Hand-over note: visit to a mountain construction contractor

They build masts and shelters where no road goes, and helicopter hours are eating the margin. They want a heavy-payload octocopter drone: battery powered, eight arms, load slung underneath. We expect to sell 40 a year.

What they need:
- Carries 240 kg on the hook and drops it on command in flight. A power failure must not drop it. Their sling eyes are 14 mm thick and take a 12 mm pin.
- 162 kg ready to fly, without load.
- Hovers empty for 50 minutes on 19 kW. A loaded lift lasts up to 8 minutes.
- Full thrust at least 1.5 times take-off weight, for gusts.
- If any one motor stops, it still hovers level with the full load and holds its heading.
- Turning rotors stay inside a 5.2 m circle; the landing pads are built.
- Travels in a truck body 2.4 m wide and 2.5 m high inside. Two people make it ready without tools.
- Their chargers are for 19-cell lithium batteries, 70.3 V nominal and 79.8 V full. Nothing that is lifted out for charging may weigh over 45 kg.
- Ground crew can stop the rotors from outside the rotor circle, even if the flight computer has failed.
- Survives empty landings at 2 g down with 0.5 g sideways, and somebody leaning on an arm's end or a motor with 200 N.
- Outdoors all year: IP44, -40 to 55 °C.

They repair on site, so a damaged arm or motor should be exchangeable without opening the rest.

Money: about 60,000 euros to build, batteries included. They were firm on this. They said they would talk about a few kilograms before they talked about price.

# The design

**What it has to lift**

At 162 kg plus 240 kg, take-off mass is 402 kg, or 3,944 N. I don't trust the 162 kg until I have added up the pieces, so I size for growth: 438 kg, 4,297 N.

The motor-out demand decides the rotor layout. Eight single rotors could be 1.40 m across inside the 5.2 m circle, which is good for power. But when one stops, the simple remedy is to stop its opposite. With neighbours turning opposite ways, that leaves four rotors of one hand against two, and the aircraft spins. I take two rotors on each arm, the upper clockwise and the lower anticlockwise. If an upper one fails, I stop the lower one on the opposite arm. Seven of each hand remain, balanced, at 4,297/14 = 307 N each. A rotor that gives 450 N flat out covers this. All sixteen give 7,200 N.

The shafts stand 1,700 mm from the centre, so neighbouring axes are 1,301 mm apart. A 1,254 mm propeller leaves 47 mm between tips and sweeps a 4.65 m circle.

**Getting it into the truck**

The arms must shorten. Swung sideways by 90 degrees, an arm hinged 937 mm out puts its blade tip 1,676 mm from the centre: 3.35 m across. Folded down, it needs 1,390 mm below the hinge, and the arms are only 850 mm above the floor. So they fold up, with the blades first turned along the arms.

The angle is 125 degrees. There the upper blade tips stand about 58 mm from the centre line; at 130 degrees they would cross it. The arm's weight is past the pivot, so it rests on its stop. Folded, the aircraft is about 2.2 m across the corners and 2.19 m high.

**Arms and hinges**

At full thrust an arm carries 900 N at its end. At the root bolts, 511 mm out, that makes 900 × 1.189 = 1,070 N m. A single 80 mm tube would need a 1.8 mm wall, 442 mm² of metal, for the same stress. Two 40 × 1.2 mm tubes, 95 mm apart, have 293 mm² and give each motor its own seat. At the root block's outer face the couple puts 76 MPa in each tube. Shear bends the tubes between block and hinge and adds 450 N × 146 mm / 1,378 mm³ = 48 MPa. Drawn 7075-T6 yields near 480 MPa, so the 124 MPa won't bend it; fatigue at the bolts' holes has still to be worked out.

Wrapped carbon would be stiffer at about the same weight. Here the price aim decides: drawn aluminium tube for the arms, and routed phenolic laminate for the body. The laminate also insulates, which I like around bare copper.

The hinge takes 900 × 0.763 = 687 N m. The pivot is at the top and a ball-lock pin 170 mm below it, so each carries 4.0 kN: 26 MPa in double shear on 10 mm. Bronze bushes take the wear. A tapered pin between them halves the side play. At full fold the same lock pin goes through a second pair of eyes and holds the arm up. Both hinge halves are milled from 7075, with slit sleeves for the tubes. Cross bolts back up the clamps, and a bonded liner at each bolt keeps the tube from being crushed.

**Body and load path**

The body is an octagon, 1,000 mm across flats, with two 5 mm plates 160 mm apart. Each root block has keys in grooves of both plates, so the arm's moment doesn't rely on screw friction: 1,070/0.1625 = 6.6 kN on 75 × 2.5 mm, 35 MPa. Twenty posts hold the plates apart.

The load hangs on an M12 rod from a centre ring on four 6 mm ribs. At full thrust the load pulls 240 × 7,200/438 = 3.9 kN, 47 MPa in the thread, plus a share of the batteries. Below the rod are two crossed pins, so a swinging load doesn't bend it. One rated for 300 kg would be overloaded by a third at full thrust, so the bought release is rated for 500 kg. It stays shut without power, and clears the floor by 157 mm.

**Motors, current and stopping**

Ideal hover power for 162 kg over eight discs, 9.88 m² in all, is 12.9 kW. At 68 per cent from battery to air, that is 19 kW. At 438 kg it becomes 84 kW, or 5.3 kW a motor, near 19 N m at 2,400 rpm. The motor is a direct-drive outrunner rated 5 kW and 18 N m, with 30 N m at peak. At 55 rpm per volt, 19 N m takes about 109 A in the windings and the peak about 173 A; the controller gives 120 A lasting and 200 A for a short time. Two 6003 bearings carry each rotor, and the same motor works upside down.

One battery would weigh 74 kg, so there are two of 37 kg and 8.2 kWh. They slide into a folded 5052 box from behind, along guides. Each has its own plugs, 1,250 A fuse and 1,000 A contactor. Two copper rings share out about 1,200 A in loaded hover.

The leads run inside the tubes. A cable loop at each hinge would flex through 125 degrees and snag, so sprung 200 A contacts meet as the arm closes; each sees about 75 A lasting. At up to 79.8 V the live pads must be beyond a finger's reach, and 3 mm down an open 10 mm hole they wouldn't be. They lie 5 mm deep, each in a nylon collar with an 8 mm mouth, where a fingertip rounded to 4 mm radius stops 4 mm in. The sprung noses are 5.5 mm thick and stand out 7 mm when free. As the arm swings, the edge of the nose nearest the pivot dips 0.8 mm, and it has 1.25 mm of room. Such contacts also let an outer arm come off complete.

Each contactor's coil runs from its own pack through a radio stop channel and a switch on the rear panel. The flight controller isn't in that circuit.

**Making forty a year**

I keep to routing, laser cutting, folding, turning and milling. The nylon guides, saddles and contact carriers are printed: 640 a year of each shape, and the guides and carriers have cross holes that a mould would need slides for. The dome is formed over one simple tool, and its sloping sides release freely. The landing gear is notched 6061 tube, welded in a jig, aged, then coated.

**Putting it together**

Landing gear and battery box come first. The inner arms are built on the bench, with block and clamp threaded on, then set on the bottom plate with posts and contactors. The copper rings, ribs and load rod follow, then panels, top plate, avionics and dome. The outer arms are complete units, pinned on last, before propellers and packs. In service a motor comes off together with its controller, which holds its leads and unplugs from the tube: four screws each, once the propeller is off. Two hatches open on the fuses and contactors.

**Check against the note**

- 240 kg, dropped on command, held without power: met, with 2.4 kN in steady flight and 3.9 kN at full thrust on a release rated for 500 kg, or 4.9 kN. It has a 12 mm pin, and a 16 mm opening for the 14 mm eye. A drop at full thrust is to be tested.
- 162 kg: missed. Rotors 19.2, outer arms 41.6, body and gear 51.5, packs 74 and cables 12 come to about 198 kg. I see no cheap way to lose 36 kg, so the contractor must be asked whether 198 kg will do.
- 50 minutes on 19 kW: missed. At 198 kg I expect 26 kW and about 38 minutes until the packs are empty. Even 45 kg packs, 20 kWh at 29 kW, give only 41 minutes, so I must ask about this too.
- Loaded lift of 8 minutes: to be tested. 16.4 kWh at 84 kW gives 11.7 minutes, but the motors run above their lasting rating. A cautious estimate is 7 kW each, which leaves under 9 minutes and hardly any reserve. If the windings overheat in that time, the motor must grow.
- Thrust 1.5 times weight: to be tested. With 450 N a rotor it is 1.68 at 438 kg. Scaled from hover, though, the 30 N m peak gives only 269 × 30/19 = 424 N, or 1.58. All this is for sea-level air: I must ask how high they work, and redo thrust and power for it.
- One motor out: met on thrust, 307 N against 424 to 450 N. But that takes 21.7 N m and 125 A, above the lasting 18 N m and 120 A, so how long motors and controllers bear it must be worked out, then tested.
- 5.2 m circle: met, 4.65 m.
- Truck and no tools: met, 2.2 m by 2.19 m, with hand-pulled pins. The blades don't fold, so sixteen hook-and-loop straps, not in the model yet, must tie them to the arms for the road.
- Chargers and 45 kg: met, 19 cells and 37 kg.
- Stop from outside: met by the radio stop.
- Landing: to be tested. A quarter of 2 g, 971 N at the middle of a skid's end sleeve, bends the skid to about 103 MPa at the edge of the leg. The 0.5 g sideways, 243 N a corner, comes on top; legs and welds must be calculated for both first.
- 200 N on an arm's end: met, about 113 MPa in the tubes at the root bolts' holes, leaving out the liners; even three times that at a hole's edge is below yield. On a motor: met, about 117 MPa in the plate that ties the two mounts, against 240 MPa at yield.
- IP44: to be tested with spray. Left open, the 5 mm floor drains, a gap of 2.5 mm round the load rod and the motors' vents would let a 1 mm wire reach live parts. So a mesh thimble with 0.5 mm openings is glued into each floor drain, a grommet closes the gap, and the motors' windings are potted. The outer tubes' own drains open on insulated leads and need no mesh.
- -40 to 55 °C: to be tested, the packs above all. Lithium cells give little power at -40 °C, so they need heaters, which the model lacks so far.
- Arm and motor exchange: met for motors and outer arms. Missed for the inner part of an arm, which is clamped inside the body. A second joint there costs weight and money, so I must ask whether opening the body will do.
- 60,000 euros: not costed; every piece must be priced before release. Aluminium tube, phenolic plates and few forming tools serve it.

One more weakness: nothing senses the lock pins. They are a check before every flight. If one is forgotten, thrust folds the arm up, so a switch at each must bar the rotors' start until it is home. Its place on the hinge, and a dry way for its lead to the board, have to be worked out. The model below has neither these switches nor a second joint in its arms yet; without the switches it mustn't be built.

design.py (build123d, millimetres) builds the pieces and their assembly, and ends with product, the parts list, where each made piece names the folder of its shop programs. Its other words: bodies: what moves as one, the first standing still; joins: how the copies of a body hold; joints: a tree, each at 0 in the pose drawn; stops: copies that meet at the end of a range; cables: drawn only; order: each copy with the way it comes from, and how far; show: about six seconds of the product at work; yearly: how many are made in a year; spec: the ratings, loads, sizes and flows of such a product; drives: what moves each axis; tools: tool points with their payload; balances: it walks, flies, swims or balances; tolerances: datums, sizes and fits that matter, by piece. Part 1 of 4:

FILE: design.py
"""Heavy-payload coaxial octocopter: eight folding twin-tube arms, sixteen rotors, 240 kg of lift."""
from math import cos, hypot, radians, sin, sqrt, tan

from build123d import *


# ---- Layout
ARMS, FIRST_ARM = 8, 22.5
ARM_Z = 850  # middle of the arms over the floor
ROTOR_R, HINGE_R, COLLAR_R = 1700, 937, 1483
TUBE_Z = 47.5  # each tube, from the middle of its arm
BLADE_SET = (2, 0.5)
CLEAR = {3: 3.4, 4: 4.5, 5: 5.5, 6: 6.6, 8: 9, 10: 11, 12: 13.5}  # clearance holes
PITCH = {3: 0.5, 4: 0.7, 5: 0.8, 6: 1, 8: 1.25, 10: 1.5, 12: 1.75, 22: 1.5}
CORE = {3: 2.5, 4: 3.3, 5: 4.2, 6: 5, 8: 6.8, 12: 10.2}  # tap drills
LEAD_IN = 0.5

BODY_FLAT, BODY_CORNER, BODY_H = 500, 525, 160  # centre to a flat, to a cut corner; height inside
PLATE_T, RIB_T, PANEL_T = 5, 6, 2
DECK_Z = BODY_H / 2 + PLATE_T
PANEL_R, PANEL_L = 494, 326.5
TAB_L, TAB_PLAY, RELIEF_D, GROOVE, HEADROOM = 30, 0.3, 5, 3, 0.5  # the grooves are blind, so that no rain passes
HATCH_L, HATCH_H, HATCH_RIM, BROACH_HOLE, BROACH_SHANK = 258, 142, 19, 6.4, 1.5
POST_D, POST_AT, POST_TAP, POST_DRILL = 12, (402, 66), 15, 19
INNER_POST = (135, -39)  # keeps the top plate from buckling under the arms' push
RIB_START, RIB_END, RIB_SEAT = 16, 400, 40
RIB_TOP_TABS, RIB_FOOT_TABS = (220, 285), (240, 360)
RIB_WINDOW_X, RIB_WINDOW_D, ARCH_BLEND = 275, 60, 25
RING_D, RING_H, RING_SLOT = 84, 26, 10
WINDOW_R, WINDOW_D = 112, 48  # cable ways under the dome
STOP_D = 22.5  # panel hole to IEC 60947-5-1
DRAIN_R, DRAIN_D, MESH_D, MESH_T, MESH_UP = 470, 5, 12, 0.5, 4

TUBE_D, TUBE_WALL, CROSS_D = 40, 1.2, 6.4
BORE_D = 40.2  # takes any drawn tube to EN 754-7, 40 +/- 0.15; clamps draw it shut, and retaining compound fills the hinges' sleeves
TUBE_START, TUBE_END = 315, 1745
LINER_D, LINER_BORE, LINER_L = 37.3, 34, 30
TAIL_D, TAIL_WALL, TAIL_COLLAR, TAIL_END, BOLT_SLEEVE = 33.4, 1.3, 37, 8, 8.8  # nylon in each liner, between leads and bolt
MOUTH_D, MOUTH_LIP, MOUTH_L = 39.5, 2, 6  # where the leads enter a tube
BLOCK_R, BLOCK_T, BLOCK_W, BLOCK_SKIN, SKIN_W = 495, 28, 75, 2.5, 80
BLOCK_COLUMN, BLOCK_SCREW_X, BLOCK_SCREW_Y = 50, 16, 31
KEY_W, KEY_H, KEY_PLAY = 8, GROOVE - HEADROOM, 0.1  # the root block's keys, in grooves of both plates
SEAL_T, SEAL_DEPTH = 4.5, 8  # foam in the root block's slit
CLAMP_R, CLAMP_T, CLAMP_W, CLAMP_RING, CLAMP_SCREW_Y = 329, 12, 170, 51, 77
BAR_H, WAIST_W, SLIT_W, BLEND_R = 12, 22, 3, 5.5
COLLAR_T, COLLAR_W, COLLAR_RING, COLLAR_SCREW_Y, COLLAR_TAP, COLLAR_DRILL = 18, 60, 49, 25, 9, 12

# ---- Hinge
FOLD, PIVOT_Z, PIN_D, PIN_PLAY = 125, 85, 10, 0.04
FLANGE_T, FLANGE_W, FLANGE_WAIST = 10, 72, 54
KNUCKLE_R, KNUCKLE_BLEND, FORK_GAP, FORK_R, TONGUE_W = 10, 4.5, 36, 3.5, 35.8
NOTCH = 14  # pivot to the floor beside each knuckle
HEEL_L, HEEL_LIP = 17, 5  # the ledge that the horns stop on
PARK_X, PARK_D, PARK_R = 19, 10.2, 9  # the lock pin goes through these eyes to hold the folded arm
SLEEVE_D, SLEEVE_FLATS, WEB_T, SLEEVE_BLEND = 45, 44, 6, 10.5
INNER_L, OUTER_L = 122, 128
INNER_RUNGS, OUTER_RUNGS, RUNG_W, WINDOW_H = (67,), (53, 90), 7, 49
EAR_W, EAR_L, EAR_Z, EAR_SCREW_Z, SAW_T, SAW_D, SAW_Z, SAW_RUN = 16, 44, 86.5, 80, 2, 63, 95.5, 39
CROSS_X, CONTACT_D, CARRIER_PLAY, CARRIER_KEY = 30, 35, 0.4, 4
POWER_PAD, SIGNAL_PAD, PAD_RECESS, PAD_SEAT, CONTACT_L = 10, 8, 5, 8, 22
FACE_GASKET_D = 44
IN_TUBE = {"plus": (4.5, 9), "minus": (-4.5, -9), "signal": (-7, 8.5)}  # where leads and contacts lie
BUSH_D, BUSH_L, BUSH_CHAMFER, SWAY_D, SWAY_L, SWAY_NOSE, SWAY_PLAY, PRESS = 12, 15, 0.3, 8, 9, 7.5, 0.1, 0.04
PIN_HEAD_D, PIN_HEAD_H, PIN_THREAD_L, PIN_RELIEF_D, PIN_RELIEF_L = 15, 3, 13, 6.2, 2.5
INNER_TUBE_L = HINGE_R - FLANGE_T - TUBE_START
OUTER_TUBE_L = TUBE_END - HINGE_R - FLANGE_T

# ---- Power unit: x outward and z toward the motor, from the tube's axis under the shaft
MOUNT_L, PAD_W, PAD_T, PAD_Z, MOUNT_BLEND, MOUNT_EAR = 72, 78, 5, 23, 6.5, 47
MOUNT_SCREW_X, MOUNT_SCREW_Z = 22, 34
MOTOR_SCREW = (24, 32)  # 4 x M6 on an 80 mm circle
SHEET_T, TRAY_W, TRAY_HOLE, TIE_H, TIE_T = 2, 58, 44, 40, 4
SLOT_X, SLOT_L, SLOT_W = -140, 58, 26  # cable way under the controller
LOWER_DRAIN_X, LOWER_DRAIN_D = -50, 6  # drains the lower tube, which lies slot down; the tray shelters it
SADDLE_WALL, SADDLE_LIP, SADDLE_Z, SADDLE_PLAY = 2, 3, 14, 0.6
SOCKET, SOCKET_PLUG, TUBE_DRAIN = (30, 21.6, 37), (22, 14, 12), 3  # the controller plugs in as it is set down
COVER_X, COVER_L, COVER_W, COVER_H, COVER_R, COVER_WALL = -129, 134, 56, 23, 5, 2
COVER_ROOM, COVER_SCREW, COVER_BOSS, COVER_TAP, COVER_DRILL = 15.5, (62, 23), 9, 8, 11
FIN_H, FIN_GAP, FIN_PITCH, FIN_SLOTS, LEAD_NOTCH = 5, 5, 7, 7, (21, 9)
MOTOR_Z = PAD_Z + SHEET_T
# Inside of the motor, from the underside of its base
BASE_D, FOOT_D, FOOT_T, LUG_D, BASE_H = 72, 94, 9, 13, 50
STATOR_BORE, STATOR_D, STATOR_Z, STACK, SLOTS = 68, 108, 20, 28, 24
VENT_W, VENT_R, VENT_ARC, VENTS, BASE_BORE = 11, 26, 55, 4, 32
AIR_H, AIR_R, AIR_WAYS = 6, 32, (38, 20)  # the base stands on four feet, and air and rain pass between them
BEARING_ID, BEARING_OD, BEARING_W, BEARING_Z = 17, 35, 10, (12, 40)  # 6003, sealed, with C3 clearance
BEARING_SEAT, SHOULDER_BAND = 34.99, 0.02  # M7; shoulders and spacer are held so close that they differ by less than the bearings' end play
CAN_D, CAN_BORE, CAN_Z, CAN_H, MAGNET_BORE, POLES = 120, 116, 13, 45, 109.4, 28
BELL_HUB, BELL_DISC, BELL_RIM, BELL_CROWN, BELL_H, BOSS_D = 22, 5, 10.5, 13, 21, 52
SPOKES, SPOKE_W, SPOKE_IN, SPOKE_OUT = 6, 9, 31, 53
SHAFT_HEAD, SHAFT_HEAD_H, SPIGOT_D, SPIGOT_L, SHAFT_TAP, SHAFT_DRILL = 22, 4, 10, 12, 17, 50
SPACER_D, SPACER_BORE, RETAINER_T = 22, 17.2, 3
PROP_PCD, HUB_OVAL, HUB_L, HUB_T, WASHER_T = 38, 42, 54, 20, 3
# Blade stations: radius, chord, pitch angle, lead of the chord's middle, its rise, thickness
BLADE = [(HUB_L / 2, 38, 0, 0, 0, 17), (68, 35, 14, -1, 0, 14), (108, 52, 27, -5, -1, 11), (150, 66, 27, -8, 0, 9.5),
         (195, 70, 24, -8, 2, 8.5), (245, 66, 20, -6, 7, 7.8), (300, 60, 17, -3, 12, 7), (355, 55, 15, 0, 17, 6.2), (410, 50, 13, 3, 22, 5.4),
         (465, 45, 12, 5, 26, 4.7), (515, 39, 11, 6, 29, 4), (560, 32, 10, 5, 30, 3.3), (598, 22, 9, 3, 31, 2.4), (627, 6, 9, 0, 31, 1.2)]

# ---- Landing gear: 6061 tube, welded and then aged
SKID_X, SKID_Z, SKID_D, SKID_L, GEAR_WALL = 462, 18, 28, 1350, 2
SLANT_WALL, BAR_WALL = 2.5, 3  # of the slant legs, and of the bars under the packs
SLEEVE_L, SKID_CAP = 190, 5
LEG_D, LEG_LEAN, LEG_PAD_T, LEG_R = 25, 20, 6, 500
LEG_BOLT = (474, 29)
RING_Z, BAR_D, SIDE_BAR_D, GEAR_BOSS_D, GEAR_BOSS_H, GEAR_BOSS_UP = 313, 20, 22, 30, 40, 12
RAIL_X, RAIL_W, RAIL_H, RAIL_WALL, RAIL_L, RAIL_ACCESS = 146, 25, 15, 2, 944, 10
NOTCH_PLAY, GEAR_VENT = 0.2, 3
LEG_TOP = ARM_Z - DECK_Z - LEG_PAD_T
LEG_Y = round(SKID_X - (LEG_TOP - SKID_Z) * tan(radians(LEG_LEAN)))
NODE_X = SKID_X - (RING_Z - SKID_Z) * tan(radians(LEG_LEAN))

# ---- Battery box. Its lid and corner reliefs are sealed with polyurethane, whose beads aren't drawn
BOX_W, BOX_L, BOX_H, BOX_T, BEND_R, BOX_LIP, LID_W, SKIRT_H = 552, 880, 145, 1, 1, 18, 547, 11
BOX_Z = RING_Z + BAR_D / 2 + RAIL_H
LIP_X, LID_SCREWS, DOOR_SCREWS = 266, (-390, -130, 130, 390), (30, 115)
SEAM, LID_LIP, DOOR_LIP, CLINCH_HOLE, ROD_HOLE = 0.2, 15, 12, 5.4, 17
WALL_VENT, WALL_VENT_PITCH, WALL_VENTS = (100, 10), 40, 20  # the rotors' wash cools the packs, and gas gets out
FLOOR_VENT, FLOOR_VENT_X, FLOOR_VENT_Y = (150, 40), (-226, -66, 0, 66, 226), (-310, -125, 125, 310)
GUIDE_W, GUIDE_H, GUIDE_L, GUIDE_TIP, GUIDE_BOLTS = 12, 8, 780, 7, (-350, -120, 120, 350)
PACK_W, PACK_L, PACK_H, PACK_LOCKS = 218, 816, 128, ((-40, 330), (40, -200))
PACK_NOSE, GRIP, GRIP_Z = (20, 5), (120, 40, 30), 12
PLUG_Y, PLUG_POLE, PLUG_TOP, PLUG_DROP, PLUG_PIN, DATA_PIN = 425, 26, 104, 35, (16, 30), (8, 12)
CABLE_NOTCH, GROMMET_RIM = (82, 30), 3  # the notch is open, so that the cables swing out of a pack's way

# ---- Hook. It hangs on two crossed pins, so that a swinging load doesn't bend the rod; a pin through fork and boss takes the load's twist.
ROD_D, ROD_L, ROD_TOP, HOOK_LEAD = 12, 620, 928, (24, 50)
STEM_D, STEM_L, STEM_HOLE, STEM_TAP, STEM_DRILL, SPRING_PIN_D, SPRING_PIN_Z = 20, 47, 20.5, 27, 31, 5, 7
HEAD_D, CLEVIS_W, CLEVIS_GAP, CLEVIS_DEPTH, CLEVIS_END, ROLL_Z = 40, 35, 20.4, 16, 12, -24
LINK_W, LINK_PITCH, LINK_END, LINK_HOLE = 20, 30, 11, 10.2
HOOK_ROLL, HOOK_PITCH = (-85, 85), (-71, 64)  # free swing, far beyond that of a load
RELEASE_L, RELEASE_H, RELEASE_STROKE, RELEASE_PIN_Z = 140, 74, 24, -56

# ---- Power deck. The minus ring lies lower, so that the motors' returns pass well under the plus ring.
PLUS_R, PLUS_Z, MINUS_R, MINUS_Z, BUS_T, BUS_W, BUS_CLINCH = 168, -30, 88, -50, 3, 32, 8.7
PLUS_Y, MINUS_Y = (9, -9), (-13, 1)  # lugs of an arm's upper and lower motor
POWER_BAYS = (45, 135)
CONTACTOR_R, CONTACTOR_POLE, CONTACTOR_FOOT, FUSE_PITCH, FUSE_T = 250, 18, 22, 66, 3
FUSE_POST_R = CONTACTOR_R + CONTACTOR_POLE + FUSE_PITCH
MAIN_D, MAIN_HOLE, MAIN_PALM, MAIN_T, MAIN_REACH, LEAD_D, LEAD_HOLE = 22, 28, 28, 5, 38, 4, 10
PLUS_ENTRY, MINUS_ENTRY, DATA_ENTRY, SENSOR_FOOT = FUSE_POST_R + MAIN_REACH, MINUS_R + MAIN_REACH, (205, -42), 24
PRECHARGE_R, PRECHARGE_FOOT, PRECHARGE_CASE = 425, 22, (44, 60, 20)

# ---- Dome and avionics
DOME_FLANGE, DOME_FOOT, DOME_H, DOME_LEAN, DOME_T, DOME_EDGE, DOME_BLEND = 190, 173, 82, 43, 2.5, 10, 6
DOME_SCREW_R = 197
DOME_HOLE, GASKET_T, GASKET_GAP = 6.5, 3, 2
GASKET_SPACER_D, GASKET_HOLE = 8, 7.7  # spacers at the screws set each gasket's squeeze, and the foam grips them
AERIAL_Y, AERIAL_FOOT, AERIAL_FOOT_T, AERIAL_NECK, AERIAL_BASE_H, AERIAL_PCD = 345, 56, 4, 24, 30, 42
BOARD_W, BOARD_T, BOARD_HOLE, BOARD_LIFT, DECK_LIFT, DAMPER_H = 130, 1.6, 58, 10, 15, 12
BOARD_CORNER, PORT_ROW, MOTOR_PORTS, BAY_PORTS, PILOT_PORTS = 5, 59, (-16.5, -5.5, 5.5, 16.5), (26.5, 37.5, 48), (30, 45)
MODULE_X, MODULE = 128, (34, 60, 18)
DAMPER_R = BOARD_HOLE * sqrt(2)

UP = (Align.CENTER, Align.CENTER, Align.MIN)
DOWN = (Align.CENTER, Align.CENTER, Align.MAX)
SIDES = (1, -1)
ARM_ANGLES = [FIRST_ARM + 360 / ARMS * k for k in range(ARMS)]
FLAT_ANGLES = [360 / ARMS * k for k in range(ARMS)]
SQUARE, DIAGONAL = FLAT_ANGLES[::2], FLAT_ANGLES[1::2]


# ======== Sketch helpers
def turned(angle, x, y=0):
    a = radians(angle)
    return x * cos(a) - y * sin(a), x * sin(a) + y * cos(a)


def pairs(angles, x, y):
    return [turned(a, x, s * y) for a in angles for s in SIDES]


def four(x, y):
    return [(x, y), (-x, y), (-x, -y), (x, -y)]


def round_off(sketch, radius, places):
    fillet([sketch.vertices().sort_by_distance((*p, 0))[0] for p in places], radius)


def outline(*corners):
    """A flat shape through corners (x, y), or (x, y, r) where the corner is rounded."""
    with BuildSketch() as shape:
        Polygon(*[c[:2] for c in corners], align=None)
        for c in corners:
            if len(c) > 2:
                round_off(shape, c[2], [c[:2]])
    return shape.sketch


def mirrored(half):
    """The corners of a shape that is symmetric about its y axis, from those on its right."""
    return [*half, *[(-c[0], *c[1:]) for c in reversed(half)]]


def spin(*corners, mode=Mode.ADD):
    """Revolves a section of (radius, z) about Z."""
    revolve(Plane.XZ * outline(*corners), Axis.Z, mode=mode)


def bore(d, start, along, depth):
    with Locations(Plane(start, z_dir=along)):
        Cylinder(d / 2, depth, align=UP, mode=Mode.SUBTRACT)


def tapped(d, start, along, thread, drilled):
    bore(d, start, along, thread)
    bore(CORE[d], start, along, drilled)


def holes(d, places):
    with Locations(*places):
        Circle(d / 2, mode=Mode.SUBTRACT)


def rib_slots(places, mode):
    with Locations(*[Rot(0, 0, a) * Pos(x, 0) for a in SQUARE for x in places]):
        SlotCenterToCenter(TAB_L, RIB_T + TAB_PLAY, mode=mode)


def tabs(places, edge, height):
    """Tabs that enter a plate, with a relief at each root so that the shoulder seats."""
    way = 1 if edge > 0 else -1
    with Locations(*[(x, edge + way * height / 2) for x in places]):
        Rectangle(TAB_L, height)
    holes(RELIEF_D, [(x + s * (TAB_L + RELIEF_D) / 2, edge) for x in places for s in SIDES])


def flat_piece(sketch, thickness):
    with BuildPart() as piece:
        extrude(sketch, thickness, dir=(0, 0, 1))
    return piece.part


# ======== Body
POSTS = pairs(FLAT_ANGLES, *POST_AT) + [turned(a, *INNER_POST) for a in SQUARE]
FRAME_SCREWS = pairs(ARM_ANGLES, BLOCK_R + BLOCK_SCREW_X, BLOCK_SCREW_Y) + pairs(ARM_ANGLES, CLAMP_R, CLAMP_SCREW_Y) + POSTS
LEG_BOLTS = pairs(ARM_ANGLES, *LEG_BOLT)
DOME_SCREWS = [turned(a, DOME_SCREW_R) for a in ARM_ANGLES]
DAMPERS = [turned(a, DAMPER_R) for a in SQUARE]
WINDOWS = [turned(a, WINDOW_R) for a in DIAGONAL]
AERIALS = [(0, s * AERIAL_Y) for s in SIDES]
AERIAL_HOLES = [turned(a, AERIAL_PCD / 2) for a in DIAGONAL]
AERIAL_SCREWS = [(x + u, y + v) for x, y in AERIALS for u, v in AERIAL_HOLES]
INSULATORS = [turned(a, r) for r in (PLUS_R, MINUS_R) for a in SQUARE]
CONTACTOR_SCREWS = pairs(POWER_BAYS, CONTACTOR_R, CONTACTOR_FOOT)
PRECHARGE_SCREWS = pairs(POWER_BAYS, PRECHARGE_R, PRECHARGE_FOOT)
FUSE_POSTS = [turned(a, FUSE_POST_R) for a in POWER_BAYS]
MAIN_ENTRIES = [turned(a, r) for r in (PLUS_ENTRY, MINUS_ENTRY) for a in POWER_BAYS]
LEAD_ENTRIES = [HOOK_LEAD, *[turned(a, *DATA_ENTRY) for a in POWER_BAYS]]
SENSOR_SCREWS = pairs(POWER_BAYS, PLUS_ENTRY, SENSOR_FOOT)
DRAINS = [turned(a, DRAIN_R) for a in SQUARE]


def octagon(flat, mode=Mode.ADD):
    RegularPolygon(flat, 8, major_radius=False, rotation=FIRST_ARM, mode=mode)


def plate_blank():
    with BuildSketch() as plate:
        octagon(BODY_FLAT)
        RegularPolygon(BODY_CORNER, 8, major_radius=False, mode=Mode.INTERSECT)
        fillet(plate.vertices(), 20)
        holes(CLEAR[6], FRAME_SCREWS)
    return plate.sketch


def groove_sketch(rib_pockets=False):
    with BuildSketch() as grooves:
        with PolarLocations(PANEL_R, ARMS):
            SlotCenterToCenter(PANEL_L, PANEL_T + TAB_PLAY, rotation=90)
        if rib_pockets:
            rib_slots(RIB_TOP_TABS, Mode.ADD)
    return grooves.sketch


def keyway_sketch():
    with BuildSketch() as keyways:
        with PolarLocations(BLOCK_R + KEY_W / 2, ARMS, FIRST_ARM):
            SlotCenterToCenter(BLOCK_W, KEY_W + KEY_PLAY, rotation=90)
    return keyways.sketch


def top_plate_sketch():
    with BuildSketch() as plate:
        add(plate_blank())
        holes(WINDOW_D, WINDOWS)
        holes(BROACH_HOLE, DOME_SCREWS)
        holes(CLEAR[3], DAMPERS + AERIAL_SCREWS)
        holes(LEAD_HOLE, AERIALS)
    return plate.sketch


def make_top_plate():
    with BuildPart() as plate:
        extrude(top_plate_sketch(), PLATE_T, dir=(0, 0, 1))
        extrude(groove_sketch(rib_pockets=True) + keyway_sketch(), GROOVE, dir=(0, 0, 1), mode=Mode.SUBTRACT)
    return plate.part


def bottom_plate_sketch():
    with BuildSketch() as plate:
        add(plate_blank())
        rib_slots(RIB_FOOT_TABS, Mode.SUBTRACT)
        holes(CLEAR[8], LEG_BOLTS)
        holes(CLEAR[10], FUSE_POSTS)
        holes(CLEAR[6], INSULATORS + CONTACTOR_SCREWS)
        holes(CLEAR[4], SENSOR_SCREWS + PRECHARGE_SCREWS)
        holes(MAIN_HOLE, MAIN_ENTRIES)
        holes(LEAD_HOLE, LEAD_ENTRIES)
        holes(ROD_HOLE, [(0, 0)])
        holes(DRAIN_D, DRAINS)
    return plate.sketch


def make_bottom_plate():
    with BuildPart() as plate:
        extrude(bottom_plate_sketch(), PLATE_T, dir=(0, 0, 1))
        extrude(Plane.XY.offset(PLATE_T) * (groove_sketch() + keyway_sketch()), GROOVE, dir=(0, 0, -1), mode=Mode.SUBTRACT)
    return plate.part


HATCH_X, HATCH_Y = (HATCH_L - HATCH_RIM) / 2, (HATCH_H - HATCH_RIM) / 2
HATCH_SCREWS = four(HATCH_X, HATCH_Y) + four(HATCH_X / 3, HATCH_Y) + [(s * HATCH_X, 0) for s in SIDES]


def hatch_opening():
    RectangleRounded(HATCH_L - 2 * HATCH_RIM, HATCH_H - 2 * HATCH_RIM, 10, mode=Mode.SUBTRACT)


def panel_sketch(stop_switch=False, hatch=False):
    with BuildSketch() as panel:
        Rectangle(PANEL_L, BODY_H + 2 * GROOVE - HEADROOM)
        if stop_switch:
            holes(STOP_D, [(0, 0)])
        if hatch:
            hatch_opening()
            holes(BROACH_HOLE, HATCH_SCREWS)
    return panel.sketch


def make_side_panel():
    return flat_piece(panel_sketch(), PANEL_T)


def make_rear_panel():
    return flat_piece(panel_sketch(stop_switch=True), PANEL_T)


def make_hatch_panel():
    """Opens on a power bay: fuses, contactor and precharge unit are changed through it."""
    return flat_piece(panel_sketch(hatch=True), PANEL_T)


def hatch_sketch(gasket=False):
    with BuildSketch() as hatch:
        RectangleRounded(HATCH_L, HATCH_H, HATCH_RIM / 2)
        holes(GASKET_HOLE if gasket else CLEAR[4], HATCH_SCREWS)
        if gasket:
            hatch_opening()
    return hatch.sketch


def make_hatch():
    return flat_piece(hatch_sketch(), PANEL_T)


def make_hatch_gasket():
    return flat_piece(hatch_sketch(gasket=True), GASKET_T)


def rib_sketch():
    """Carries the load from the centre ring to the arms; arched over the busbars, cut away under the board and the aerial."""
    edge, arch = BODY_H / 2, PLUS_Z + 14
    arch_in, arch_out = MINUS_R - BUS_W, PLUS_R + BUS_W
    with BuildSketch() as rib:
        add(outline((RIB_START, -edge), (arch_in, -edge), (arch_in, arch, 10), (arch_out, arch, ARCH_BLEND), (arch_out, -edge), (RIB_END, -edge),
                    (RIB_END, -50), (330, 20, 20), (312, edge), (105, edge), (RING_D / 2 + 15, RIB_SEAT, 10), (RIB_START, RIB_SEAT)))
        tabs(RIB_TOP_TABS, edge, GROOVE - HEADROOM)
        tabs(RIB_FOOT_TABS, -edge, PLATE_T)
        holes(RIB_WINDOW_D, [(RIB_WINDOW_X, 0)])
    return rib.sketch


def make_rib():
    return flat_piece(rib_sketch(), RIB_T)


RING = [(CLEAR[ROD_D] / 2, 0), (RING_D / 2, 0), (RING_D / 2, RING_SLOT + 6), (15, RING_H), (CLEAR[ROD_D] / 2, RING_H)]


def make_centre_ring():
    with BuildPart() as ring:
        spin(*RING)
        with BuildSketch():
            with PolarLocations(RING_D / 2, 4):
                SlotCenterToCenter(RING_D - 2 * RIB_START, RIB_T + TAB_PLAY)
        extrude(amount=RING_SLOT, mode=Mode.SUBTRACT)
    return ring.part


def make_post():
    with BuildPart() as post:
        Cylinder(POST_D / 2, BODY_H)
        chamfer(post.edges().filter_by(GeomType.CIRCLE), LEAD_IN)
        for s in SIDES:
            tapped(6, (0, 0, s * BODY_H / 2), (0, 0, -s), POST_TAP, POST_DRILL)
    return post.part


# ======== Twin-bore clamps: x along the arm. One screw across the slit draws both bores shut.
def twin_bores():
    with BuildSketch() as cut:
        with GridLocations(0, 2 * TUBE_Z, 1, 2):
            Circle(BORE_D / 2)
        Rectangle(SLIT_W, 2 * TUBE_Z)
    return cut.sketch


def bore_lead_ins(x, way):
    for s in SIDES:
        with Locations(Plane((x, 0, s * TUBE_Z), z_dir=(way, 0, 0))):
            Cone(BORE_D / 2 + LEAD_IN, BORE_D / 2, LEAD_IN, align=UP, mode=Mode.SUBTRACT)


def waist_screw(x):
    bore(CLEAR[5], (x, 0, 0), (0, 1, 0), WAIST_W)
    bore(5, (x, 0, 0), (0, -1, 0), WAIST_W)


def root_block_sketch():
    top, column = BODY_H / 2, BLOCK_COLUMN / 2
    quarter = [(WAIST_W / 2, 14, BLEND_R), (column, 32, 8), (column, top - BAR_H, BLEND_R), (BLOCK_W / 2, top - BAR_H), (BLOCK_W / 2, top + KEY_H)]
    return outline(*mirrored([(c[0], -c[1], *c[2:]) for c in reversed(quarter)] + quarter))


def make_root_block():
    """Closes a corner of the body, lapping the panels' ends, and takes the arm's moment from the root bolts through its keys into both plates."""
    with BuildPart() as block:
        extrude(Plane.YZ * root_block_sketch(), BLOCK_T, dir=(1, 0, 0))
        with Locations(*[(KEY_W + BLOCK_T / 2, 0, s * (BODY_H / 2 + KEY_H)) for s in SIDES]):
            Box(BLOCK_T, SKIN_W, 2 * KEY_H, mode=Mode.SUBTRACT)
        with Locations((BLOCK_T - BLOCK_SKIN / 2, 0, 0)):
            Box(BLOCK_SKIN, SKIN_W, BODY_H)
        extrude(Plane.YZ * twin_bores(), BLOCK_T, dir=(1, 0, 0), mode=Mode.SUBTRACT)
        bore_lead_ins(BLOCK_T, -1)
        waist_screw(BLOCK_SCREW_X)
        for s in SIDES:
            bore(CROSS_D, (BLOCK_SCREW_X, -BLOCK_W / 2, s * TUBE_Z), (0, 1, 0), BLOCK_W)
        for y, z in four(BLOCK_SCREW_Y, BODY_H / 2):
            bore(6, (BLOCK_SCREW_X, y, z), (0, 0, -z), BAR_H + 2)
    return block.part


def inner_clamp_sketch():
    under_bar = BODY_H / 2 - BAR_H
    with BuildSketch() as clamp:
        with GridLocations(0, 2 * TUBE_Z, 1, 2):
            Circle(CLAMP_RING / 2)
        Rectangle(WAIST_W, 2 * TUBE_Z)
        with GridLocations(0, BODY_H - BAR_H, 1, 2):
            Rectangle(CLAMP_W, BAR_H)
        round_off(clamp, BLEND_R, four(WAIST_W / 2, TUBE_Z - CLAMP_RING / 2) + four(CLAMP_RING / 4, under_bar))
    return clamp.sketch


def make_inner_clamp():
    with BuildPart() as clamp:
        extrude(Plane.YZ * (inner_clamp_sketch() - twin_bores()), CLAMP_T / 2, both=True)
        bore_lead_ins(CLAMP_T / 2, -1)
        waist_screw(0)
        for y, z in four(CLAMP_SCREW_Y, BODY_H / 2):
            bore(6, (0, y, z), (0, 0, -z), BAR_H)
    return clamp.part


def collar_sketch():
    top, head = TUBE_Z + PAD_Z, PAD_Z - 6
    with BuildSketch() as collar:
        with GridLocations(0, 2 * TUBE_Z, 1, 2):
            Circle(COLLAR_RING / 2)
        Rectangle(WAIST_W, 2 * TUBE_Z)
        for s in SIDES:
            add(outline(*mirrored([(COLLAR_W / 2, s * top, 1.5), (COLLAR_W / 2, s * (top - head), 8), (COLLAR_RING / 2 - 3, s * (TUBE_Z - 8))])))
        round_off(collar, BLEND_R, four(WAIST_W / 2, TUBE_Z - COLLAR_RING / 2))
        Rectangle(2 * COLLAR_W, 2 * top, mode=Mode.INTERSECT)
    return collar.sketch


def make_collar():
    """Spaces the outer tubes and carries the inboard ends of the controller trays."""
    with BuildPart() as collar:
        extrude(Plane.YZ * (collar_sketch() - twin_bores()), COLLAR_T / 2, both=True)
        for s in SIDES:
            bore_lead_ins(s * COLLAR_T / 2, -s)
        waist_screw(0)
        for y, z in four(COLLAR_SCREW_Y, TUBE_Z + PAD_Z):
            tapped(4, (0, y, z), (0, 0, -z), COLLAR_TAP, COLLAR_DRILL)
    return collar.part


# ======== Tubes
def tube(d, wall, start, end):
    with BuildSketch(Plane.YZ.offset(start)) as section:
        Circle(d / 2)
        Circle(d / 2 - wall, mode=Mode.SUBTRACT)
    extrude(section.sketch, end - start)


INNER_CROSS = (BLOCK_R + BLOCK_SCREW_X - TUBE_START, HINGE_R - CROSS_X - TUBE_START)
OUTER_CROSS = CROSS_X - FLANGE_T
OUTER_DRAIN = ROTOR_R - HINGE_R - FLANGE_T  # in the slit of the motor mount
OUTER_SLOT = OUTER_DRAIN + SLOT_X
LOWER_DRAIN = OUTER_DRAIN + LOWER_DRAIN_X


def make_inner_tube():
    with BuildPart() as piece:
        tube(TUBE_D, TUBE_WALL, 0, INNER_TUBE_L)
        for x in INNER_CROSS:
            bore(CROSS_D, (x, -TUBE_D, 0), (0, 1, 0), 2 * TUBE_D)
    return piece.part


def make_outer_tube():
    with BuildPart() as piece:
        tube(TUBE_D, TUBE_WALL, 0, OUTER_TUBE_L)
        bore(CROSS_D, (OUTER_CROSS, -TUBE_D, 0), (0, 1, 0), 2 * TUBE_D)
        bore(TUBE_DRAIN, (OUTER_DRAIN, 0, 0), (0, 0, -1), TUBE_D)
        bore(LOWER_DRAIN_D, (LOWER_DRAIN, 0, 0), (0, 0, 1), TUBE_D)
        with BuildSketch():
            with Locations((OUTER_SLOT, 0)):
                SlotOverall(SLOT_L, SLOT_W)
        extrude(amount=TUBE_D, mode=Mode.SUBTRACT)
    return piece.part


def make_tube_liner():
    """Bonded in the tube, so that the cross bolt doesn't crush it."""
    with BuildPart() as liner:
        Cylinder(LINER_D / 2, LINER_L)
        Cylinder(LINER_BORE / 2, LINER_L, mode=Mode.SUBTRACT)
        chamfer(liner.edges().filter_by(GeomType.CIRCLE), LEAD_IN)
        bore(CROSS_D, (0, -TUBE_D, 0), (0, 1, 0), 2 * TUBE_D)
    return liner.part


# ======== Nylon guides and carriers in the tubes: z runs along the tube from a cross bolt, and x along that bolt
TUBE_MOUTH = FLANGE_T - CROSS_X


def lead_tail():
    """Its collar stops the liner in its place; its shell and sleeve keep the leads off the liner and the bolt."""
    r, liner = TAIL_D / 2, -LINER_L / 2
    spin((r - TAIL_WALL, TUBE_MOUTH), (TAIL_COLLAR / 2, TUBE_MOUTH), (TAIL_COLLAR / 2, liner), (r, liner), (r, TAIL_END - LEAD_IN), (r - LEAD_IN, TAIL_END), (r - TAIL_WALL, TAIL_END))
    Cylinder(BOLT_SLEEVE / 2, TAIL_D - TAIL_WALL, rotation=(0, 90, 0))
    bore(CLEAR[6], (-r, 0, 0), (1, 0, 0), TAIL_D)


def make_lead_guide():
    with BuildPart() as guide:
        lead_tail()
    return guide.part


def make_mouth_bush():
    """Covers the sawn end of an inner tube."""
    r = TAIL_D / 2
    with BuildPart() as bush:
        spin((r, -MOUTH_LIP, MOUTH_LIP), (MOUTH_D / 2, -MOUTH_LIP), (MOUTH_D / 2, 0), (LINER_D / 2, 0), (LINER_D / 2, MOUTH_L - LEAD_IN), (LINER_D / 2 - LEAD_IN, MOUTH_L), (r, MOUTH_L))
    return bush.part


PADS = {"plus": POWER_PAD, "minus": POWER_PAD, "signal": SIGNAL_PAD}


def contact_carrier(hand):
    """Shut in between flange and liner, and clocked by its key. The contacts go in from the face, and seat on shoulders."""
    with BuildPart() as carrier:
        lead_tail()
        with Locations((0, 0, TUBE_MOUTH)):
            Cylinder((CONTACT_D - CARRIER_PLAY) / 2, FLANGE_T, align=DOWN)
            with Locations((0, -CONTACT_D / 2)):
                Cylinder((CARRIER_KEY - CARRIER_PLAY) / 2, FLANGE_T - GASKET_T, align=DOWN)
        for name, (y, z) in IN_TUBE.items():
            bore(PADS[name] + 0.2, (hand * y, z, -CROSS_X), (0, 0, 1), PAD_SEAT)
            bore(PADS[name] - 1.3, (hand * y, z, -CROSS_X), (0, 0, 1), FLANGE_T)
    return carrier.part


def make_hinge_socket():
    return contact_carrier(-1)


def make_hinge_plug():
    return contact_carrier(1)


def face_gasket_sketch():
    return ring_sketch(FACE_GASKET_D, CONTACT_D)


def make_hinge_gasket():
    return flat_piece(face_gasket_sketch(), GASKET_T)


# ======== Hinge halves: x runs from the mating face along the sleeves
SHOULDER_Z = PIVOT_Z - NOTCH
FORK_Z = SHOULDER_Z - 2.5  # the fork's floor, whose round corners clear the tongue
HORN_FROM = (NOTCH * sin(radians(FOLD)) - KNUCKLE_R) / -cos(radians(FOLD))
PARK_EYE = [(-x, PIVOT_Z + z) for x, z in [turned(FOLD, PARK_X)]][0]  # in the horns, in line with the tongue's eye at the end of the fold
HORN_TOP, HORN_UNDER, HORN_L = PARK_EYE[1] + PARK_R, PARK_EYE[1] - PARK_R, PARK_EYE[0] + PARK_R
HORN_TO = (HORN_TOP - PIVOT_Z + NOTCH * cos(radians(FOLD))) / sin(radians(FOLD))
HORN = [(-x, PIVOT_Z + z) for x, z in (turned(FOLD, s, -NOTCH) for s in (HORN_FROM, HORN_TO))]
TONGUE_L, TONGUE_TOP = PARK_X + KNUCKLE_R, PIVOT_Z + KNUCKLE_R
CARRIER_KEYS = [s * (TUBE_Z - CONTACT_D / 2) for s in SIDES]


def sleeve_sketch():
    with BuildSketch() as section:
        with GridLocations(0, 2 * TUBE_Z, 1, 2):
            Circle(SLEEVE_D / 2)
        Rectangle(WEB_T, 2 * TUBE_Z)
        with GridLocations(0, EAR_Z + TUBE_Z, 1, 2):
            Rectangle(EAR_W, EAR_Z - TUBE_Z)
        round_off(section, SLEEVE_BLEND, four(WEB_T / 2, TUBE_Z - SLEEVE_D / 2) + four(EAR_W / 2, TUBE_Z + SLEEVE_D / 2))
        Rectangle(SLEEVE_FLATS, 4 * TUBE_Z, mode=Mode.INTERSECT)
    return section.sketch


def tongue_sketch():
    """The outer half where its upper tongue runs on to the eye."""
    flat = SLEEVE_FLATS / 2
    with BuildSketch() as section:
        add(sleeve_sketch())
        add(outline(*mirrored([(flat, TUBE_Z - 4), (flat, TUBE_Z + 7), (TONGUE_W / 2, TUBE_Z + 16, SLEEVE_BLEND), (TONGUE_W / 2, TONGUE_TOP)])))
    return section.sketch


def heel_sketch():
    """The outer half just behind its flange: it widens into a ledge on each side of the upper tongue."""
    flat, ledge = SLEEVE_FLATS / 2, FLANGE_W / 2
    with BuildSketch() as section:
        add(tongue_sketch())
        add(outline(*mirrored([(flat, TUBE_Z - 4), (flat, TUBE_Z, SLEEVE_BLEND), (ledge, SHOULDER_Z - HEEL_LIP), (ledge, SHOULDER_Z)])))
    return section.sketch


def flange_sketch():
    quarter = [(FLANGE_WAIST / 2, 50, 12), (FLANGE_W / 2, 63, 6), (FLANGE_W / 2, HORN_TOP + 1)]
    return outline(*mirrored([(c[0], -c[1], *c[2:]) for c in reversed(quarter)] + quarter))


def knuckle_sketch(horn):
    """Flange and knuckles from the side. The horn's face meets the other half's heel at the end of the fold."""
    with BuildSketch() as side:
        Rectangle(FLANGE_T, 2 * PIVOT_Z, align=(Align.MIN, Align.CENTER))
        with GridLocations(0, 2 * PIVOT_Z, 1, 2):
            Circle(KNUCKLE_R)
        round_off(side, KNUCKLE_BLEND, [(0, s * (PIVOT_Z - KNUCKLE_R)) for s in SIDES])
        if horn:
            add(outline((-KNUCKLE_R, PIVOT_Z), *HORN, (HORN_L, HORN_TOP, PARK_R), (HORN_L, HORN_UNDER, 5), (FLANGE_T, HORN_UNDER, KNUCKLE_BLEND), (FLANGE_T, PIVOT_Z)))
        else:
            with Locations((0, PIVOT_Z)):
                Rectangle(FLANGE_T, KNUCKLE_R, align=Align.MIN)
    return side.sketch


def ladder_sketch(length, rungs, fork):
    """Sleeves and clamp ears from the side, with the windows between the rungs."""
    root = [(FLANGE_T, SHOULDER_Z)] if fork else [(FLANGE_T / 2, PIVOT_Z), (FLANGE_T, PIVOT_Z), (FLANGE_T, SHOULDER_Z, BLEND_R)]
    eye = root if fork else [(FLANGE_T / 2, TONGUE_TOP), (TONGUE_L, TONGUE_TOP, KNUCKLE_R), (TONGUE_L, SHOULDER_Z, BLEND_R)]
    ear = [(length - EAR_L, SHOULDER_Z, BLEND_R), (length - EAR_L, EAR_Z, 8), (length, EAR_Z, 8)]
    with BuildSketch() as side:
        add(outline(*eye, *ear, *[(c[0], -c[1], *c[2:]) for c in reversed(root + ear)]))
        for a, b in zip([FLANGE_T, *[x + RUNG_W / 2 for x in rungs]], [*[x - RUNG_W / 2 for x in rungs], length - RUNG_W]):
            with Locations(((a + b) / 2, 0)):
                RectangleRounded(b - a, WINDOW_H, BLEND_R, mode=Mode.SUBTRACT)
    return side.sketch


def hinge_half(length, rungs, fork):
    with BuildPart() as sleeves:
        extrude(Plane.YZ.offset(FLANGE_T) * sleeve_sketch(), length - FLANGE_T, dir=(1, 0, 0))
        if not fork:
            extrude(Plane.YZ.offset(FLANGE_T) * tongue_sketch(), TONGUE_L - FLANGE_T, dir=(1, 0, 0))
            extrude(Plane.YZ.offset(FLANGE_T) * heel_sketch(), HEEL_L - FLANGE_T, dir=(1, 0, 0))
        extrude(Plane.XZ * ladder_sketch(length, rungs, fork), FLANGE_W, both=True, mode=Mode.INTERSECT)
    with BuildPart() as half:
        extrude(Plane.XZ * knuckle_sketch(fork), FLANGE_W, both=True)
        extrude(Plane.YZ * flange_sketch(), 2 * FLANGE_T, both=True, mode=Mode.INTERSECT)
        with BuildSketch(Plane.YZ):
            with GridLocations(0, 2 * ((FORK_Z if fork else SHOULDER_Z) + 25), 1, 2):
                if fork:
                    RectangleRounded(FORK_GAP, 50, FORK_R)
                else:
                    Rectangle(2 * FLANGE_W, 50)
                    Rectangle(TONGUE_W, 50, mode=Mode.SUBTRACT)
        extrude(amount=2 * FLANGE_T, both=True, mode=Mode.SUBTRACT)
        add(sleeves.part)
        for s in SIDES:
            bore(BORE_D, (FLANGE_T, 0, s * TUBE_Z), (1, 0, 0), length)
            bore(CONTACT_D, (0, 0, s * TUBE_Z), (1, 0, 0), FLANGE_T)
            bore(CROSS_D, (CROSS_X, -FLANGE_W / 2, s * TUBE_Z), (0, 1, 0), FLANGE_W)
            bore(PIN_D if fork else BUSH_D, (0, -FLANGE_W / 2, s * PIVOT_Z), (0, 1, 0), FLANGE_W)
            bore(CLEAR[5], (length - EAR_L / 2, 0, s * EAR_SCREW_Z), (0, 1, 0), EAR_W)
            bore(5, (length - EAR_L / 2, 0, s * EAR_SCREW_Z), (0, -1, 0), EAR_W)
            if not fork:
                bore(FACE_GASKET_D + 0.5, (0, 0, s * TUBE_Z), (1, 0, 0), GASKET_GAP)
        for z in CARRIER_KEYS:
            bore(CARRIER_KEY, (0, 0, z), (1, 0, 0), FLANGE_T)
        x, z = PARK_EYE if fork else (PARK_X, PIVOT_Z)
        bore(PARK_D, (x, -FLANGE_W / 2, z), (0, 1, 0), FLANGE_W)
        bore_lead_ins(length, -1)
        bore(SWAY_D if fork else PIN_D, (0, 0, 0), (1, 0, 0), FLANGE_T + 1)
        with BuildSketch(Plane.XZ):
            with Locations(*[(length, s * SAW_Z) for s in SIDES]):
                SlotCenterToCenter(2 * SAW_RUN, SAW_D)
        extrude(amount=SAW_T / 2, both=True, mode=Mode.SUBTRACT)
    return half.part


def make_inner_hinge():
    return hinge_half(INNER_L, INNER_RUNGS, fork=True)


def make_outer_hinge():
    return hinge_half(OUTER_L, OUTER_RUNGS, fork=False)


def make_hinge_bush():
    with BuildPart() as bush:
        Cylinder((BUSH_D + PRESS) / 2, BUSH_L, align=DOWN)
        chamfer(bush.edges().filter_by(GeomType.CIRCLE), BUSH_CHAMFER)
        Cylinder(PIN_D / 2, BUSH_L, align=DOWN, mode=Mode.SUBTRACT)
    return bush.part


PIN_SHANK = FLANGE_W - PIN_RELIEF_L
# Half sections (radius, z) of turned pieces
PIVOT_PIN = [(0, PIN_HEAD_H), (PIN_HEAD_D / 2 - LEAD_IN, PIN_HEAD_H), (PIN_HEAD_D / 2, PIN_HEAD_H - LEAD_IN), (PIN_HEAD_D / 2, 0),
             ((PIN_D - PIN_PLAY) / 2, 0), ((PIN_D - PIN_PLAY) / 2, LEAD_IN - PIN_SHANK), (PIN_D / 2 - LEAD_IN, -PIN_SHANK), (PIN_RELIEF_D / 2, -PIN_SHANK),
             (PIN_RELIEF_D / 2, -FLANGE_W), (4, -FLANGE_W), (4, 1 - FLANGE_W - PIN_THREAD_L), (3, -FLANGE_W - PIN_THREAD_L), (0, -FLANGE_W - PIN_THREAD_L)]
SWAY_PIN = [(0, SWAY_NOSE), (3.5, SWAY_NOSE), ((PIN_D - SWAY_PLAY) / 2, 1.5), ((PIN_D - SWAY_PLAY) / 2, 0), ((SWAY_D + PRESS) / 2, 0),
            ((SWAY_D + PRESS) / 2, LEAD_IN - SWAY_L), (SWAY_D / 2 - LEAD_IN, -SWAY_L), (0, -SWAY_L)]


def make_pivot_pin():
    with BuildPart() as pin:
        spin(*PIVOT_PIN)
    return pin.part


def make_sway_pin():
    with BuildPart() as pin:
        spin(*SWAY_PIN)
    return pin.part


# ======== Power unit
def mount_sketch():
    with BuildSketch() as mount:
        Circle(SLEEVE_D / 2)
        with Locations((0, PAD_Z - PAD_T / 2)):
            Rectangle(PAD_W, PAD_T)
        Rectangle(EAR_W, MOUNT_EAR, align=(Align.CENTER, Align.MAX))
        round_off(mount, MOUNT_BLEND, [(s * x, y) for s in SIDES for x, y in ((SLEEVE_D / 3, PAD_Z - PAD_T), (EAR_W / 2, -SLEEVE_D / 2))])
    return mount.sketch


def make_motor_mount():
    with BuildPart() as mount:
        extrude(Plane.YZ * mount_sketch(), MOUNT_L / 2, both=True)
        bore(BORE_D, (-MOUNT_L / 2, 0, 0), (1, 0, 0), MOUNT_L)
        for s in SIDES:
            with Locations(Plane((s * MOUNT_L / 2, 0, 0), z_dir=(-s, 0, 0))):
                Cone(BORE_D / 2 + LEAD_IN, BORE_D / 2, LEAD_IN, align=UP, mode=Mode.SUBTRACT)
            bore(CLEAR[5], (s * MOUNT_SCREW_X, 0, -MOUNT_SCREW_Z), (0, 1, 0), EAR_W)
            bore(5, (s * MOUNT_SCREW_X, 0, -MOUNT_SCREW_Z), (0, -1, 0), EAR_W)
        Box(MOUNT_L, SAW_T, MOUNT_EAR, align=DOWN, mode=Mode.SUBTRACT)
        for x, y in four(*MOTOR_SCREW):
            bore(CLEAR[6], (x, y, PAD_Z), (0, 0, -1), PAD_T + 1)
    return mount.part


TIE_HOLES = four(MOUNT_SCREW_X, TUBE_Z - MOUNT_SCREW_Z)
COVER_SCREWS = [(COVER_X + x, y) for x, y in four(*COVER_SCREW)]
TRAY_SCREWS = [(COLLAR_R - ROTOR_R, s * COLLAR_SCREW_Y) for s in SIDES]


def tie_plate_sketch():
    with BuildSketch() as plate:
        RectangleRounded(MOUNT_L, TIE_H, 4)
        holes(CLEAR[5], TIE_HOLES)
    return plate.sketch


def make_tie_plate():
    """Ties the two mounts of an arm, and so keeps their shafts in line."""
    return flat_piece(tie_plate_sketch(), TIE_T)


def slot(wider):
    """Length and width of the cable slot, made so much wider all round."""
    return SLOT_L + 2 * wider, SLOT_W + 2 * wider


def tray_sketch():
    end, flare = COLLAR_R - ROTOR_R - COLLAR_T / 2, -MOUNT_L / 2
    half = [(end, TRAY_W / 2 + 2, 3), (COVER_X - COVER_L / 2, TRAY_W / 2), (flare - 20, TRAY_W / 2, 10), (flare, PAD_W / 2, 6), (MOUNT_L / 2, PAD_W / 2, 6)]
    with BuildSketch() as tray:
        add(outline(*half, *[(c[0], -c[1], *c[2:]) for c in reversed(half)]))
        holes(CLEAR[6], four(*MOTOR_SCREW))
        holes(CLEAR[4], TRAY_SCREWS)
        holes(CLEAR[3], COVER_SCREWS)
        SlotCenterPoint((MOUNT_L / 2, 0), (0, 0), TRAY_HOLE, mode=Mode.SUBTRACT)
        with Locations((SLOT_X, 0)):
            SlotOverall(*slot(SADDLE_LIP + SADDLE_PLAY / 2), mode=Mode.SUBTRACT)
    return tray.sketch


def make_controller_tray():
    return flat_piece(tray_sketch(), SHEET_T)


def cover_room_sketch():
    long, wide = COVER_L / 2 - COVER_WALL, COVER_W / 2 - COVER_WALL
    x, y = COVER_L / 2 - COVER_BOSS, COVER_W / 2 - COVER_BOSS
    quarter = [(long, y, 3.2), (x, y, 3.5), (x, wide, 3.2)]
    return outline(*mirrored([(c[0], -c[1], c[2]) for c in reversed(quarter)] + quarter))


def make_controller_cover():
    with BuildPart() as cover:
        with BuildSketch():
            RectangleRounded(COVER_L, COVER_W, COVER_R)
        extrude(amount=COVER_H)
        extrude(cover_room_sketch(), COVER_ROOM, dir=(0, 0, 1), mode=Mode.SUBTRACT)
        with Locations((0, 0, COVER_H)), GridLocations(0, FIN_PITCH, 1, FIN_SLOTS):
            Box(COVER_L, FIN_GAP, FIN_H, align=DOWN, mode=Mode.SUBTRACT)
        with Locations((COVER_L / 2, 0, 0)):
            Box(3 * COVER_WALL, *LEAD_NOTCH, align=UP, mode=Mode.SUBTRACT)
        for x, y in four(*COVER_SCREW):
            tapped(3, (x, y, 0), (0, 0, 1), COVER_TAP, COVER_DRILL)
    return cover.part


def make_cable_saddle():
    """Goes in through the tray, lines the tube's slot, and holds the controller's socket and gasket."""
    with BuildPart() as saddle:
        with BuildSketch(Plane.XY.offset(SADDLE_Z)):
            SlotOverall(*slot(SADDLE_LIP))
        extrude(amount=PAD_Z - SADDLE_Z)
        bore(TUBE_D + 0.2, (-SLOT_L, 0, 0), (1, 0, 0), 2 * SLOT_L)
        with BuildSketch(Plane.XY.offset(SADDLE_Z)):
            SlotOverall(*slot(-SADDLE_PLAY / 2))
        extrude(amount=PAD_Z - SADDLE_Z)
        with BuildSketch():
            SlotOverall(*slot(-SADDLE_WALL))
        extrude(amount=PAD_Z, mode=Mode.SUBTRACT)
    return saddle.part


def saddle_gasket_sketch():
    with BuildSketch() as gasket:
        SlotOverall(*slot(SADDLE_LIP))
        SlotOverall(*slot(-SADDLE_WALL), mode=Mode.SUBTRACT)
    return gasket.sketch


def make_saddle_gasket():
    return flat_piece(saddle_gasket_sketch(), GASKET_T)


# ======== Motor: 24 slots, 28 magnets, direct drive
PROP_SCREWS = [turned(a, PROP_PCD / 2) for a in DIAGONAL]

BASE_OUTSIDE = [(FOOT_D / 2, 0), (FOOT_D / 2, FOOT_T), (BASE_D / 2, FOOT_T), (BASE_D / 2, STATOR_Z), (STATOR_BORE / 2 - 0.03, STATOR_Z),
                (STATOR_BORE / 2 - 0.03, BASE_H - LEAD_IN), (STATOR_BORE / 2 - LEAD_IN, BASE_H)]
SHOULDERS = BEARING_Z[0] + BEARING_W, BEARING_Z[1]
BASE_INSIDE = [(BEARING_SEAT / 2 + LEAD_IN, BASE_H), (BEARING_SEAT / 2, BASE_H - LEAD_IN), (BEARING_SEAT / 2, SHOULDERS[1]), (BASE_BORE / 2, SHOULDERS[1]),
               (BASE_BORE / 2, SHOULDERS[0]), (BEARING_SEAT / 2, SHOULDERS[0]), (BEARING_SEAT / 2, AIR_H + LEAD_IN), (BEARING_SEAT / 2 + LEAD_IN, AIR_H), (AIR_R, AIR_H), (AIR_R, 0)]
BELL_SEAT = CAN_Z + CAN_H - BASE_H
BELL_UNDER = [(BELL_HUB / 2, 0), (BELL_HUB / 2, BELL_DISC), (CAN_BORE / 2 - LEAD_IN, BELL_DISC), (CAN_BORE / 2 - 0.04, BELL_DISC + LEAD_IN),
              (CAN_BORE / 2 - 0.04, BELL_SEAT), (CAN_D / 2, BELL_SEAT)]
BELL_OVER = [(CAN_D / 2, BELL_RIM - LEAD_IN), (CAN_D / 2 - LEAD_IN, BELL_RIM), (BOSS_D / 2, BELL_CROWN), (BOSS_D / 2, BELL_H - LEAD_IN), (BOSS_D / 2 - LEAD_IN, BELL_H)]
BELL_INSIDE = [(SHAFT_HEAD / 2, BELL_H), (SHAFT_HEAD / 2, BELL_H - SHAFT_HEAD_H), (BEARING_ID / 2 + LEAD_IN, BELL_H - SHAFT_HEAD_H),
               (BEARING_ID / 2, BELL_H - SHAFT_HEAD_H - LEAD_IN), (BEARING_ID / 2, 0)]
SHAFT_Z = BASE_H + BELL_H - SHAFT_HEAD_H
SHAFT_L = SHAFT_Z - BEARING_Z[0] - 0.5  # stops short of the retainer, so that the screw clamps the inner rings
SHAFT_TOP = SHAFT_HEAD_H + SPIGOT_L
SHAFT = [(0, SHAFT_TOP), (SPIGOT_D / 2 - LEAD_IN, SHAFT_TOP), (SPIGOT_D / 2 - 0.03, SHAFT_TOP - LEAD_IN), (SPIGOT_D / 2 - 0.03, SHAFT_HEAD_H - 0.3),
         (SHAFT_HEAD / 2 - 0.2, SHAFT_HEAD_H - 0.3), (SHAFT_HEAD / 2 - 0.2, 0), (BEARING_ID / 2, 0), (BEARING_ID / 2, LEAD_IN - SHAFT_L),
         (BEARING_ID / 2 - LEAD_IN, -SHAFT_L), (0, -SHAFT_L)]
SPACER_L = SHOULDERS[1] - SHOULDERS[0]
HUB_Z = BASE_H + BELL_H + HUB_T / 2


def foot_sketch():
    with BuildSketch() as foot:
        Circle(BASE_D / 2)
        for x, y in four(*MOTOR_SCREW):
            SlotCenterPoint((x / 2, y / 2), (x, y), LUG_D)
        fillet([v for v in foot.vertices() if abs(hypot(v.X, v.Y) - BASE_D / 2) < 0.01 and abs(v.Y) > 1], BLEND_R)
    return foot.sketch


def vent_sketch():
    with BuildSketch() as vent:
        SlotArc(Edge.make_circle(VENT_R, start_angle=-VENT_ARC / 2, end_angle=VENT_ARC / 2), VENT_W)
    return vent.sketch


def make_motor_base():
    with BuildPart() as base:
        spin(*BASE_OUTSIDE, *BASE_INSIDE)
        with BuildSketch():
            Circle(FOOT_D)
            add(foot_sketch(), mode=Mode.SUBTRACT)
        extrude(amount=FOOT_T, mode=Mode.SUBTRACT)
        with BuildSketch():
            Rectangle(FOOT_D, AIR_WAYS[0])
            Rectangle(AIR_WAYS[1], FOOT_D)
        extrude(amount=AIR_H, mode=Mode.SUBTRACT)
        with BuildSketch():
            with PolarLocations(0, VENTS):
                add(vent_sketch())
        extrude(amount=BASE_H, mode=Mode.SUBTRACT)
        for x, y in four(*MOTOR_SCREW):
            bore(6, (x, y, 0), (0, 0, 1), FOOT_T)
    return base.part


def bell_windows_sketch():
    with BuildSketch() as windows:
        Circle(SPOKE_OUT)
        Circle(SPOKE_IN, mode=Mode.SUBTRACT)
        with PolarLocations(SPOKE_OUT, SPOKES):
            Rectangle(SPOKE_OUT, SPOKE_W, mode=Mode.SUBTRACT)
        fillet(windows.vertices(), BLEND_R)
    return windows.sketch


def make_motor_bell():
    with BuildPart() as bell:
        spin(*BELL_UNDER, *BELL_OVER, *BELL_INSIDE)
        extrude(bell_windows_sketch(), BELL_H, dir=(0, 0, 1), mode=Mode.SUBTRACT)
        for x, y in PROP_SCREWS:
            bore(5, (x, y, 0), (0, 0, 1), BELL_H)
    return bell.part


def make_motor_shaft():
    with BuildPart() as shaft:
        spin(*SHAFT)
        tapped(8, (0, 0, -SHAFT_L), (0, 0, 1), SHAFT_TAP, SHAFT_DRILL)
    return shaft.part


def ring_sketch(outside, inside, screws=(), d=0):
    with BuildSketch() as ring:
        Circle(outside / 2)
        Circle(inside / 2, mode=Mode.SUBTRACT)
        if screws:
            holes(d, screws)
    return ring.sketch


def make_bearing_spacer():
    return flat_piece(ring_sketch(SPACER_D, SPACER_BORE), SPACER_L)


def retainer_sketch():
    return ring_sketch(SPACER_D, CLEAR[8])


def make_shaft_retainer():
    return flat_piece(retainer_sketch(), RETAINER_T)


def hub_washer_sketch():
    return ring_sketch(BOSS_D, SPIGOT_D, PROP_SCREWS, CLEAR[5])


def make_hub_washer():
    return flat_piece(hub_washer_sketch(), WASHER_T)


def make_stator():
    yoke, shoe = STATOR_BORE / 2 + 5, STATOR_D / 2 - 1.5
    with BuildPart() as stator:
        with BuildSketch():
            Circle(STATOR_D / 2)
            Circle(shoe, mode=Mode.SUBTRACT)
            with PolarLocations(shoe, SLOTS, 180 / SLOTS):
                Rectangle(6, 2.5, mode=Mode.SUBTRACT)
            Circle(yoke)
            Circle(STATOR_BORE / 2, mode=Mode.SUBTRACT)
        extrude(amount=STACK)
        with Locations((0, 0, STACK / 2)), PolarLocations((yoke + shoe) / 2, SLOTS):
            Box(shoe - yoke + 1.4, 9, STACK + 10)
    return stator.part


def make_magnet_can():
    with BuildPart() as can:
        extrude(ring_sketch(CAN_D, CAN_BORE), CAN_H)
        with BuildSketch(Plane.XY.offset(STATOR_Z - CAN_Z - 1)):
            with PolarLocations(MAGNET_BORE / 2, POLES):
                Rectangle((CAN_BORE - MAGNET_BORE) / 2 + 0.5, 10, align=(Align.MIN, Align.CENTER))
        extrude(amount=STACK + 2)
    return can.part


def blade_section(hand, radius, chord, pitch, lead, rise, thick):
    """A cambered section for a blade along +x; it fattens to an oval at the root. Hand 1 turns anticlockwise, seen from above."""
    oval = max(0, (110 - radius) / 85)
    camber, edges = 0.045 * (1 - oval) * chord, []
    for side in SIDES:
        poles = [(0.5, 0), (0.5, side * 0.75 * thick), (-0.1 - 0.35 * oval, 2 * camber + side * (0.35 + 0.2 * oval) * thick), (-0.5, side * (0.4 + 2 * oval))]
        edges.append(Edge.make_bezier(*[(radius, hand * (lead + y), rise + z) for y, z in (turned(pitch, u * chord, v) for u, v in poles)]))
    return Wire([*edges, Edge.make_line(edges[0] @ 1, edges[1] @ 1)])


def propeller(hand):
    blade = Solid.make_loft([blade_section(hand, *station) for station in BLADE])
    with BuildPart() as piece:
        with BuildSketch():
            Ellipse(HUB_OVAL, HUB_L / 2 - 0.5)
            Rectangle(HUB_L, HUB_L, mode=Mode.INTERSECT)
            holes(SPIGOT_D, [(0, 0)])
            holes(CLEAR[5], PROP_SCREWS)
        extrude(amount=HUB_T / 2, both=True)
        with PolarLocations(0, 2):
            add(blade)
    return piece.part


def make_upper_propeller():
    return propeller(-1)


def make_lower_propeller():  # of the other hand than the upper one, so that the pair's torques cancel
    return propeller(1)


# ======== Landing gear: each strut runs along x from node to node, and is notched to the tubes that it meets
LEAN_AXIS = Vector(-sin(radians(LEG_LEAN)), 0, cos(radians(LEG_LEAN)))
DIAGONAL_RUN = Vector(NODE_X - SKID_X, SKID_X - LEG_Y, 0)
SLANT_L = (LEG_TOP - SKID_Z) / cos(radians(LEG_LEAN))


def diagonal_notch(hand):
    along = DIAGONAL_RUN.normalized()
    return LEAN_AXIS.dot(along), hand * LEAN_AXIS.dot(Vector(0, 0, 1).cross(along)), LEAN_AXIS.Z
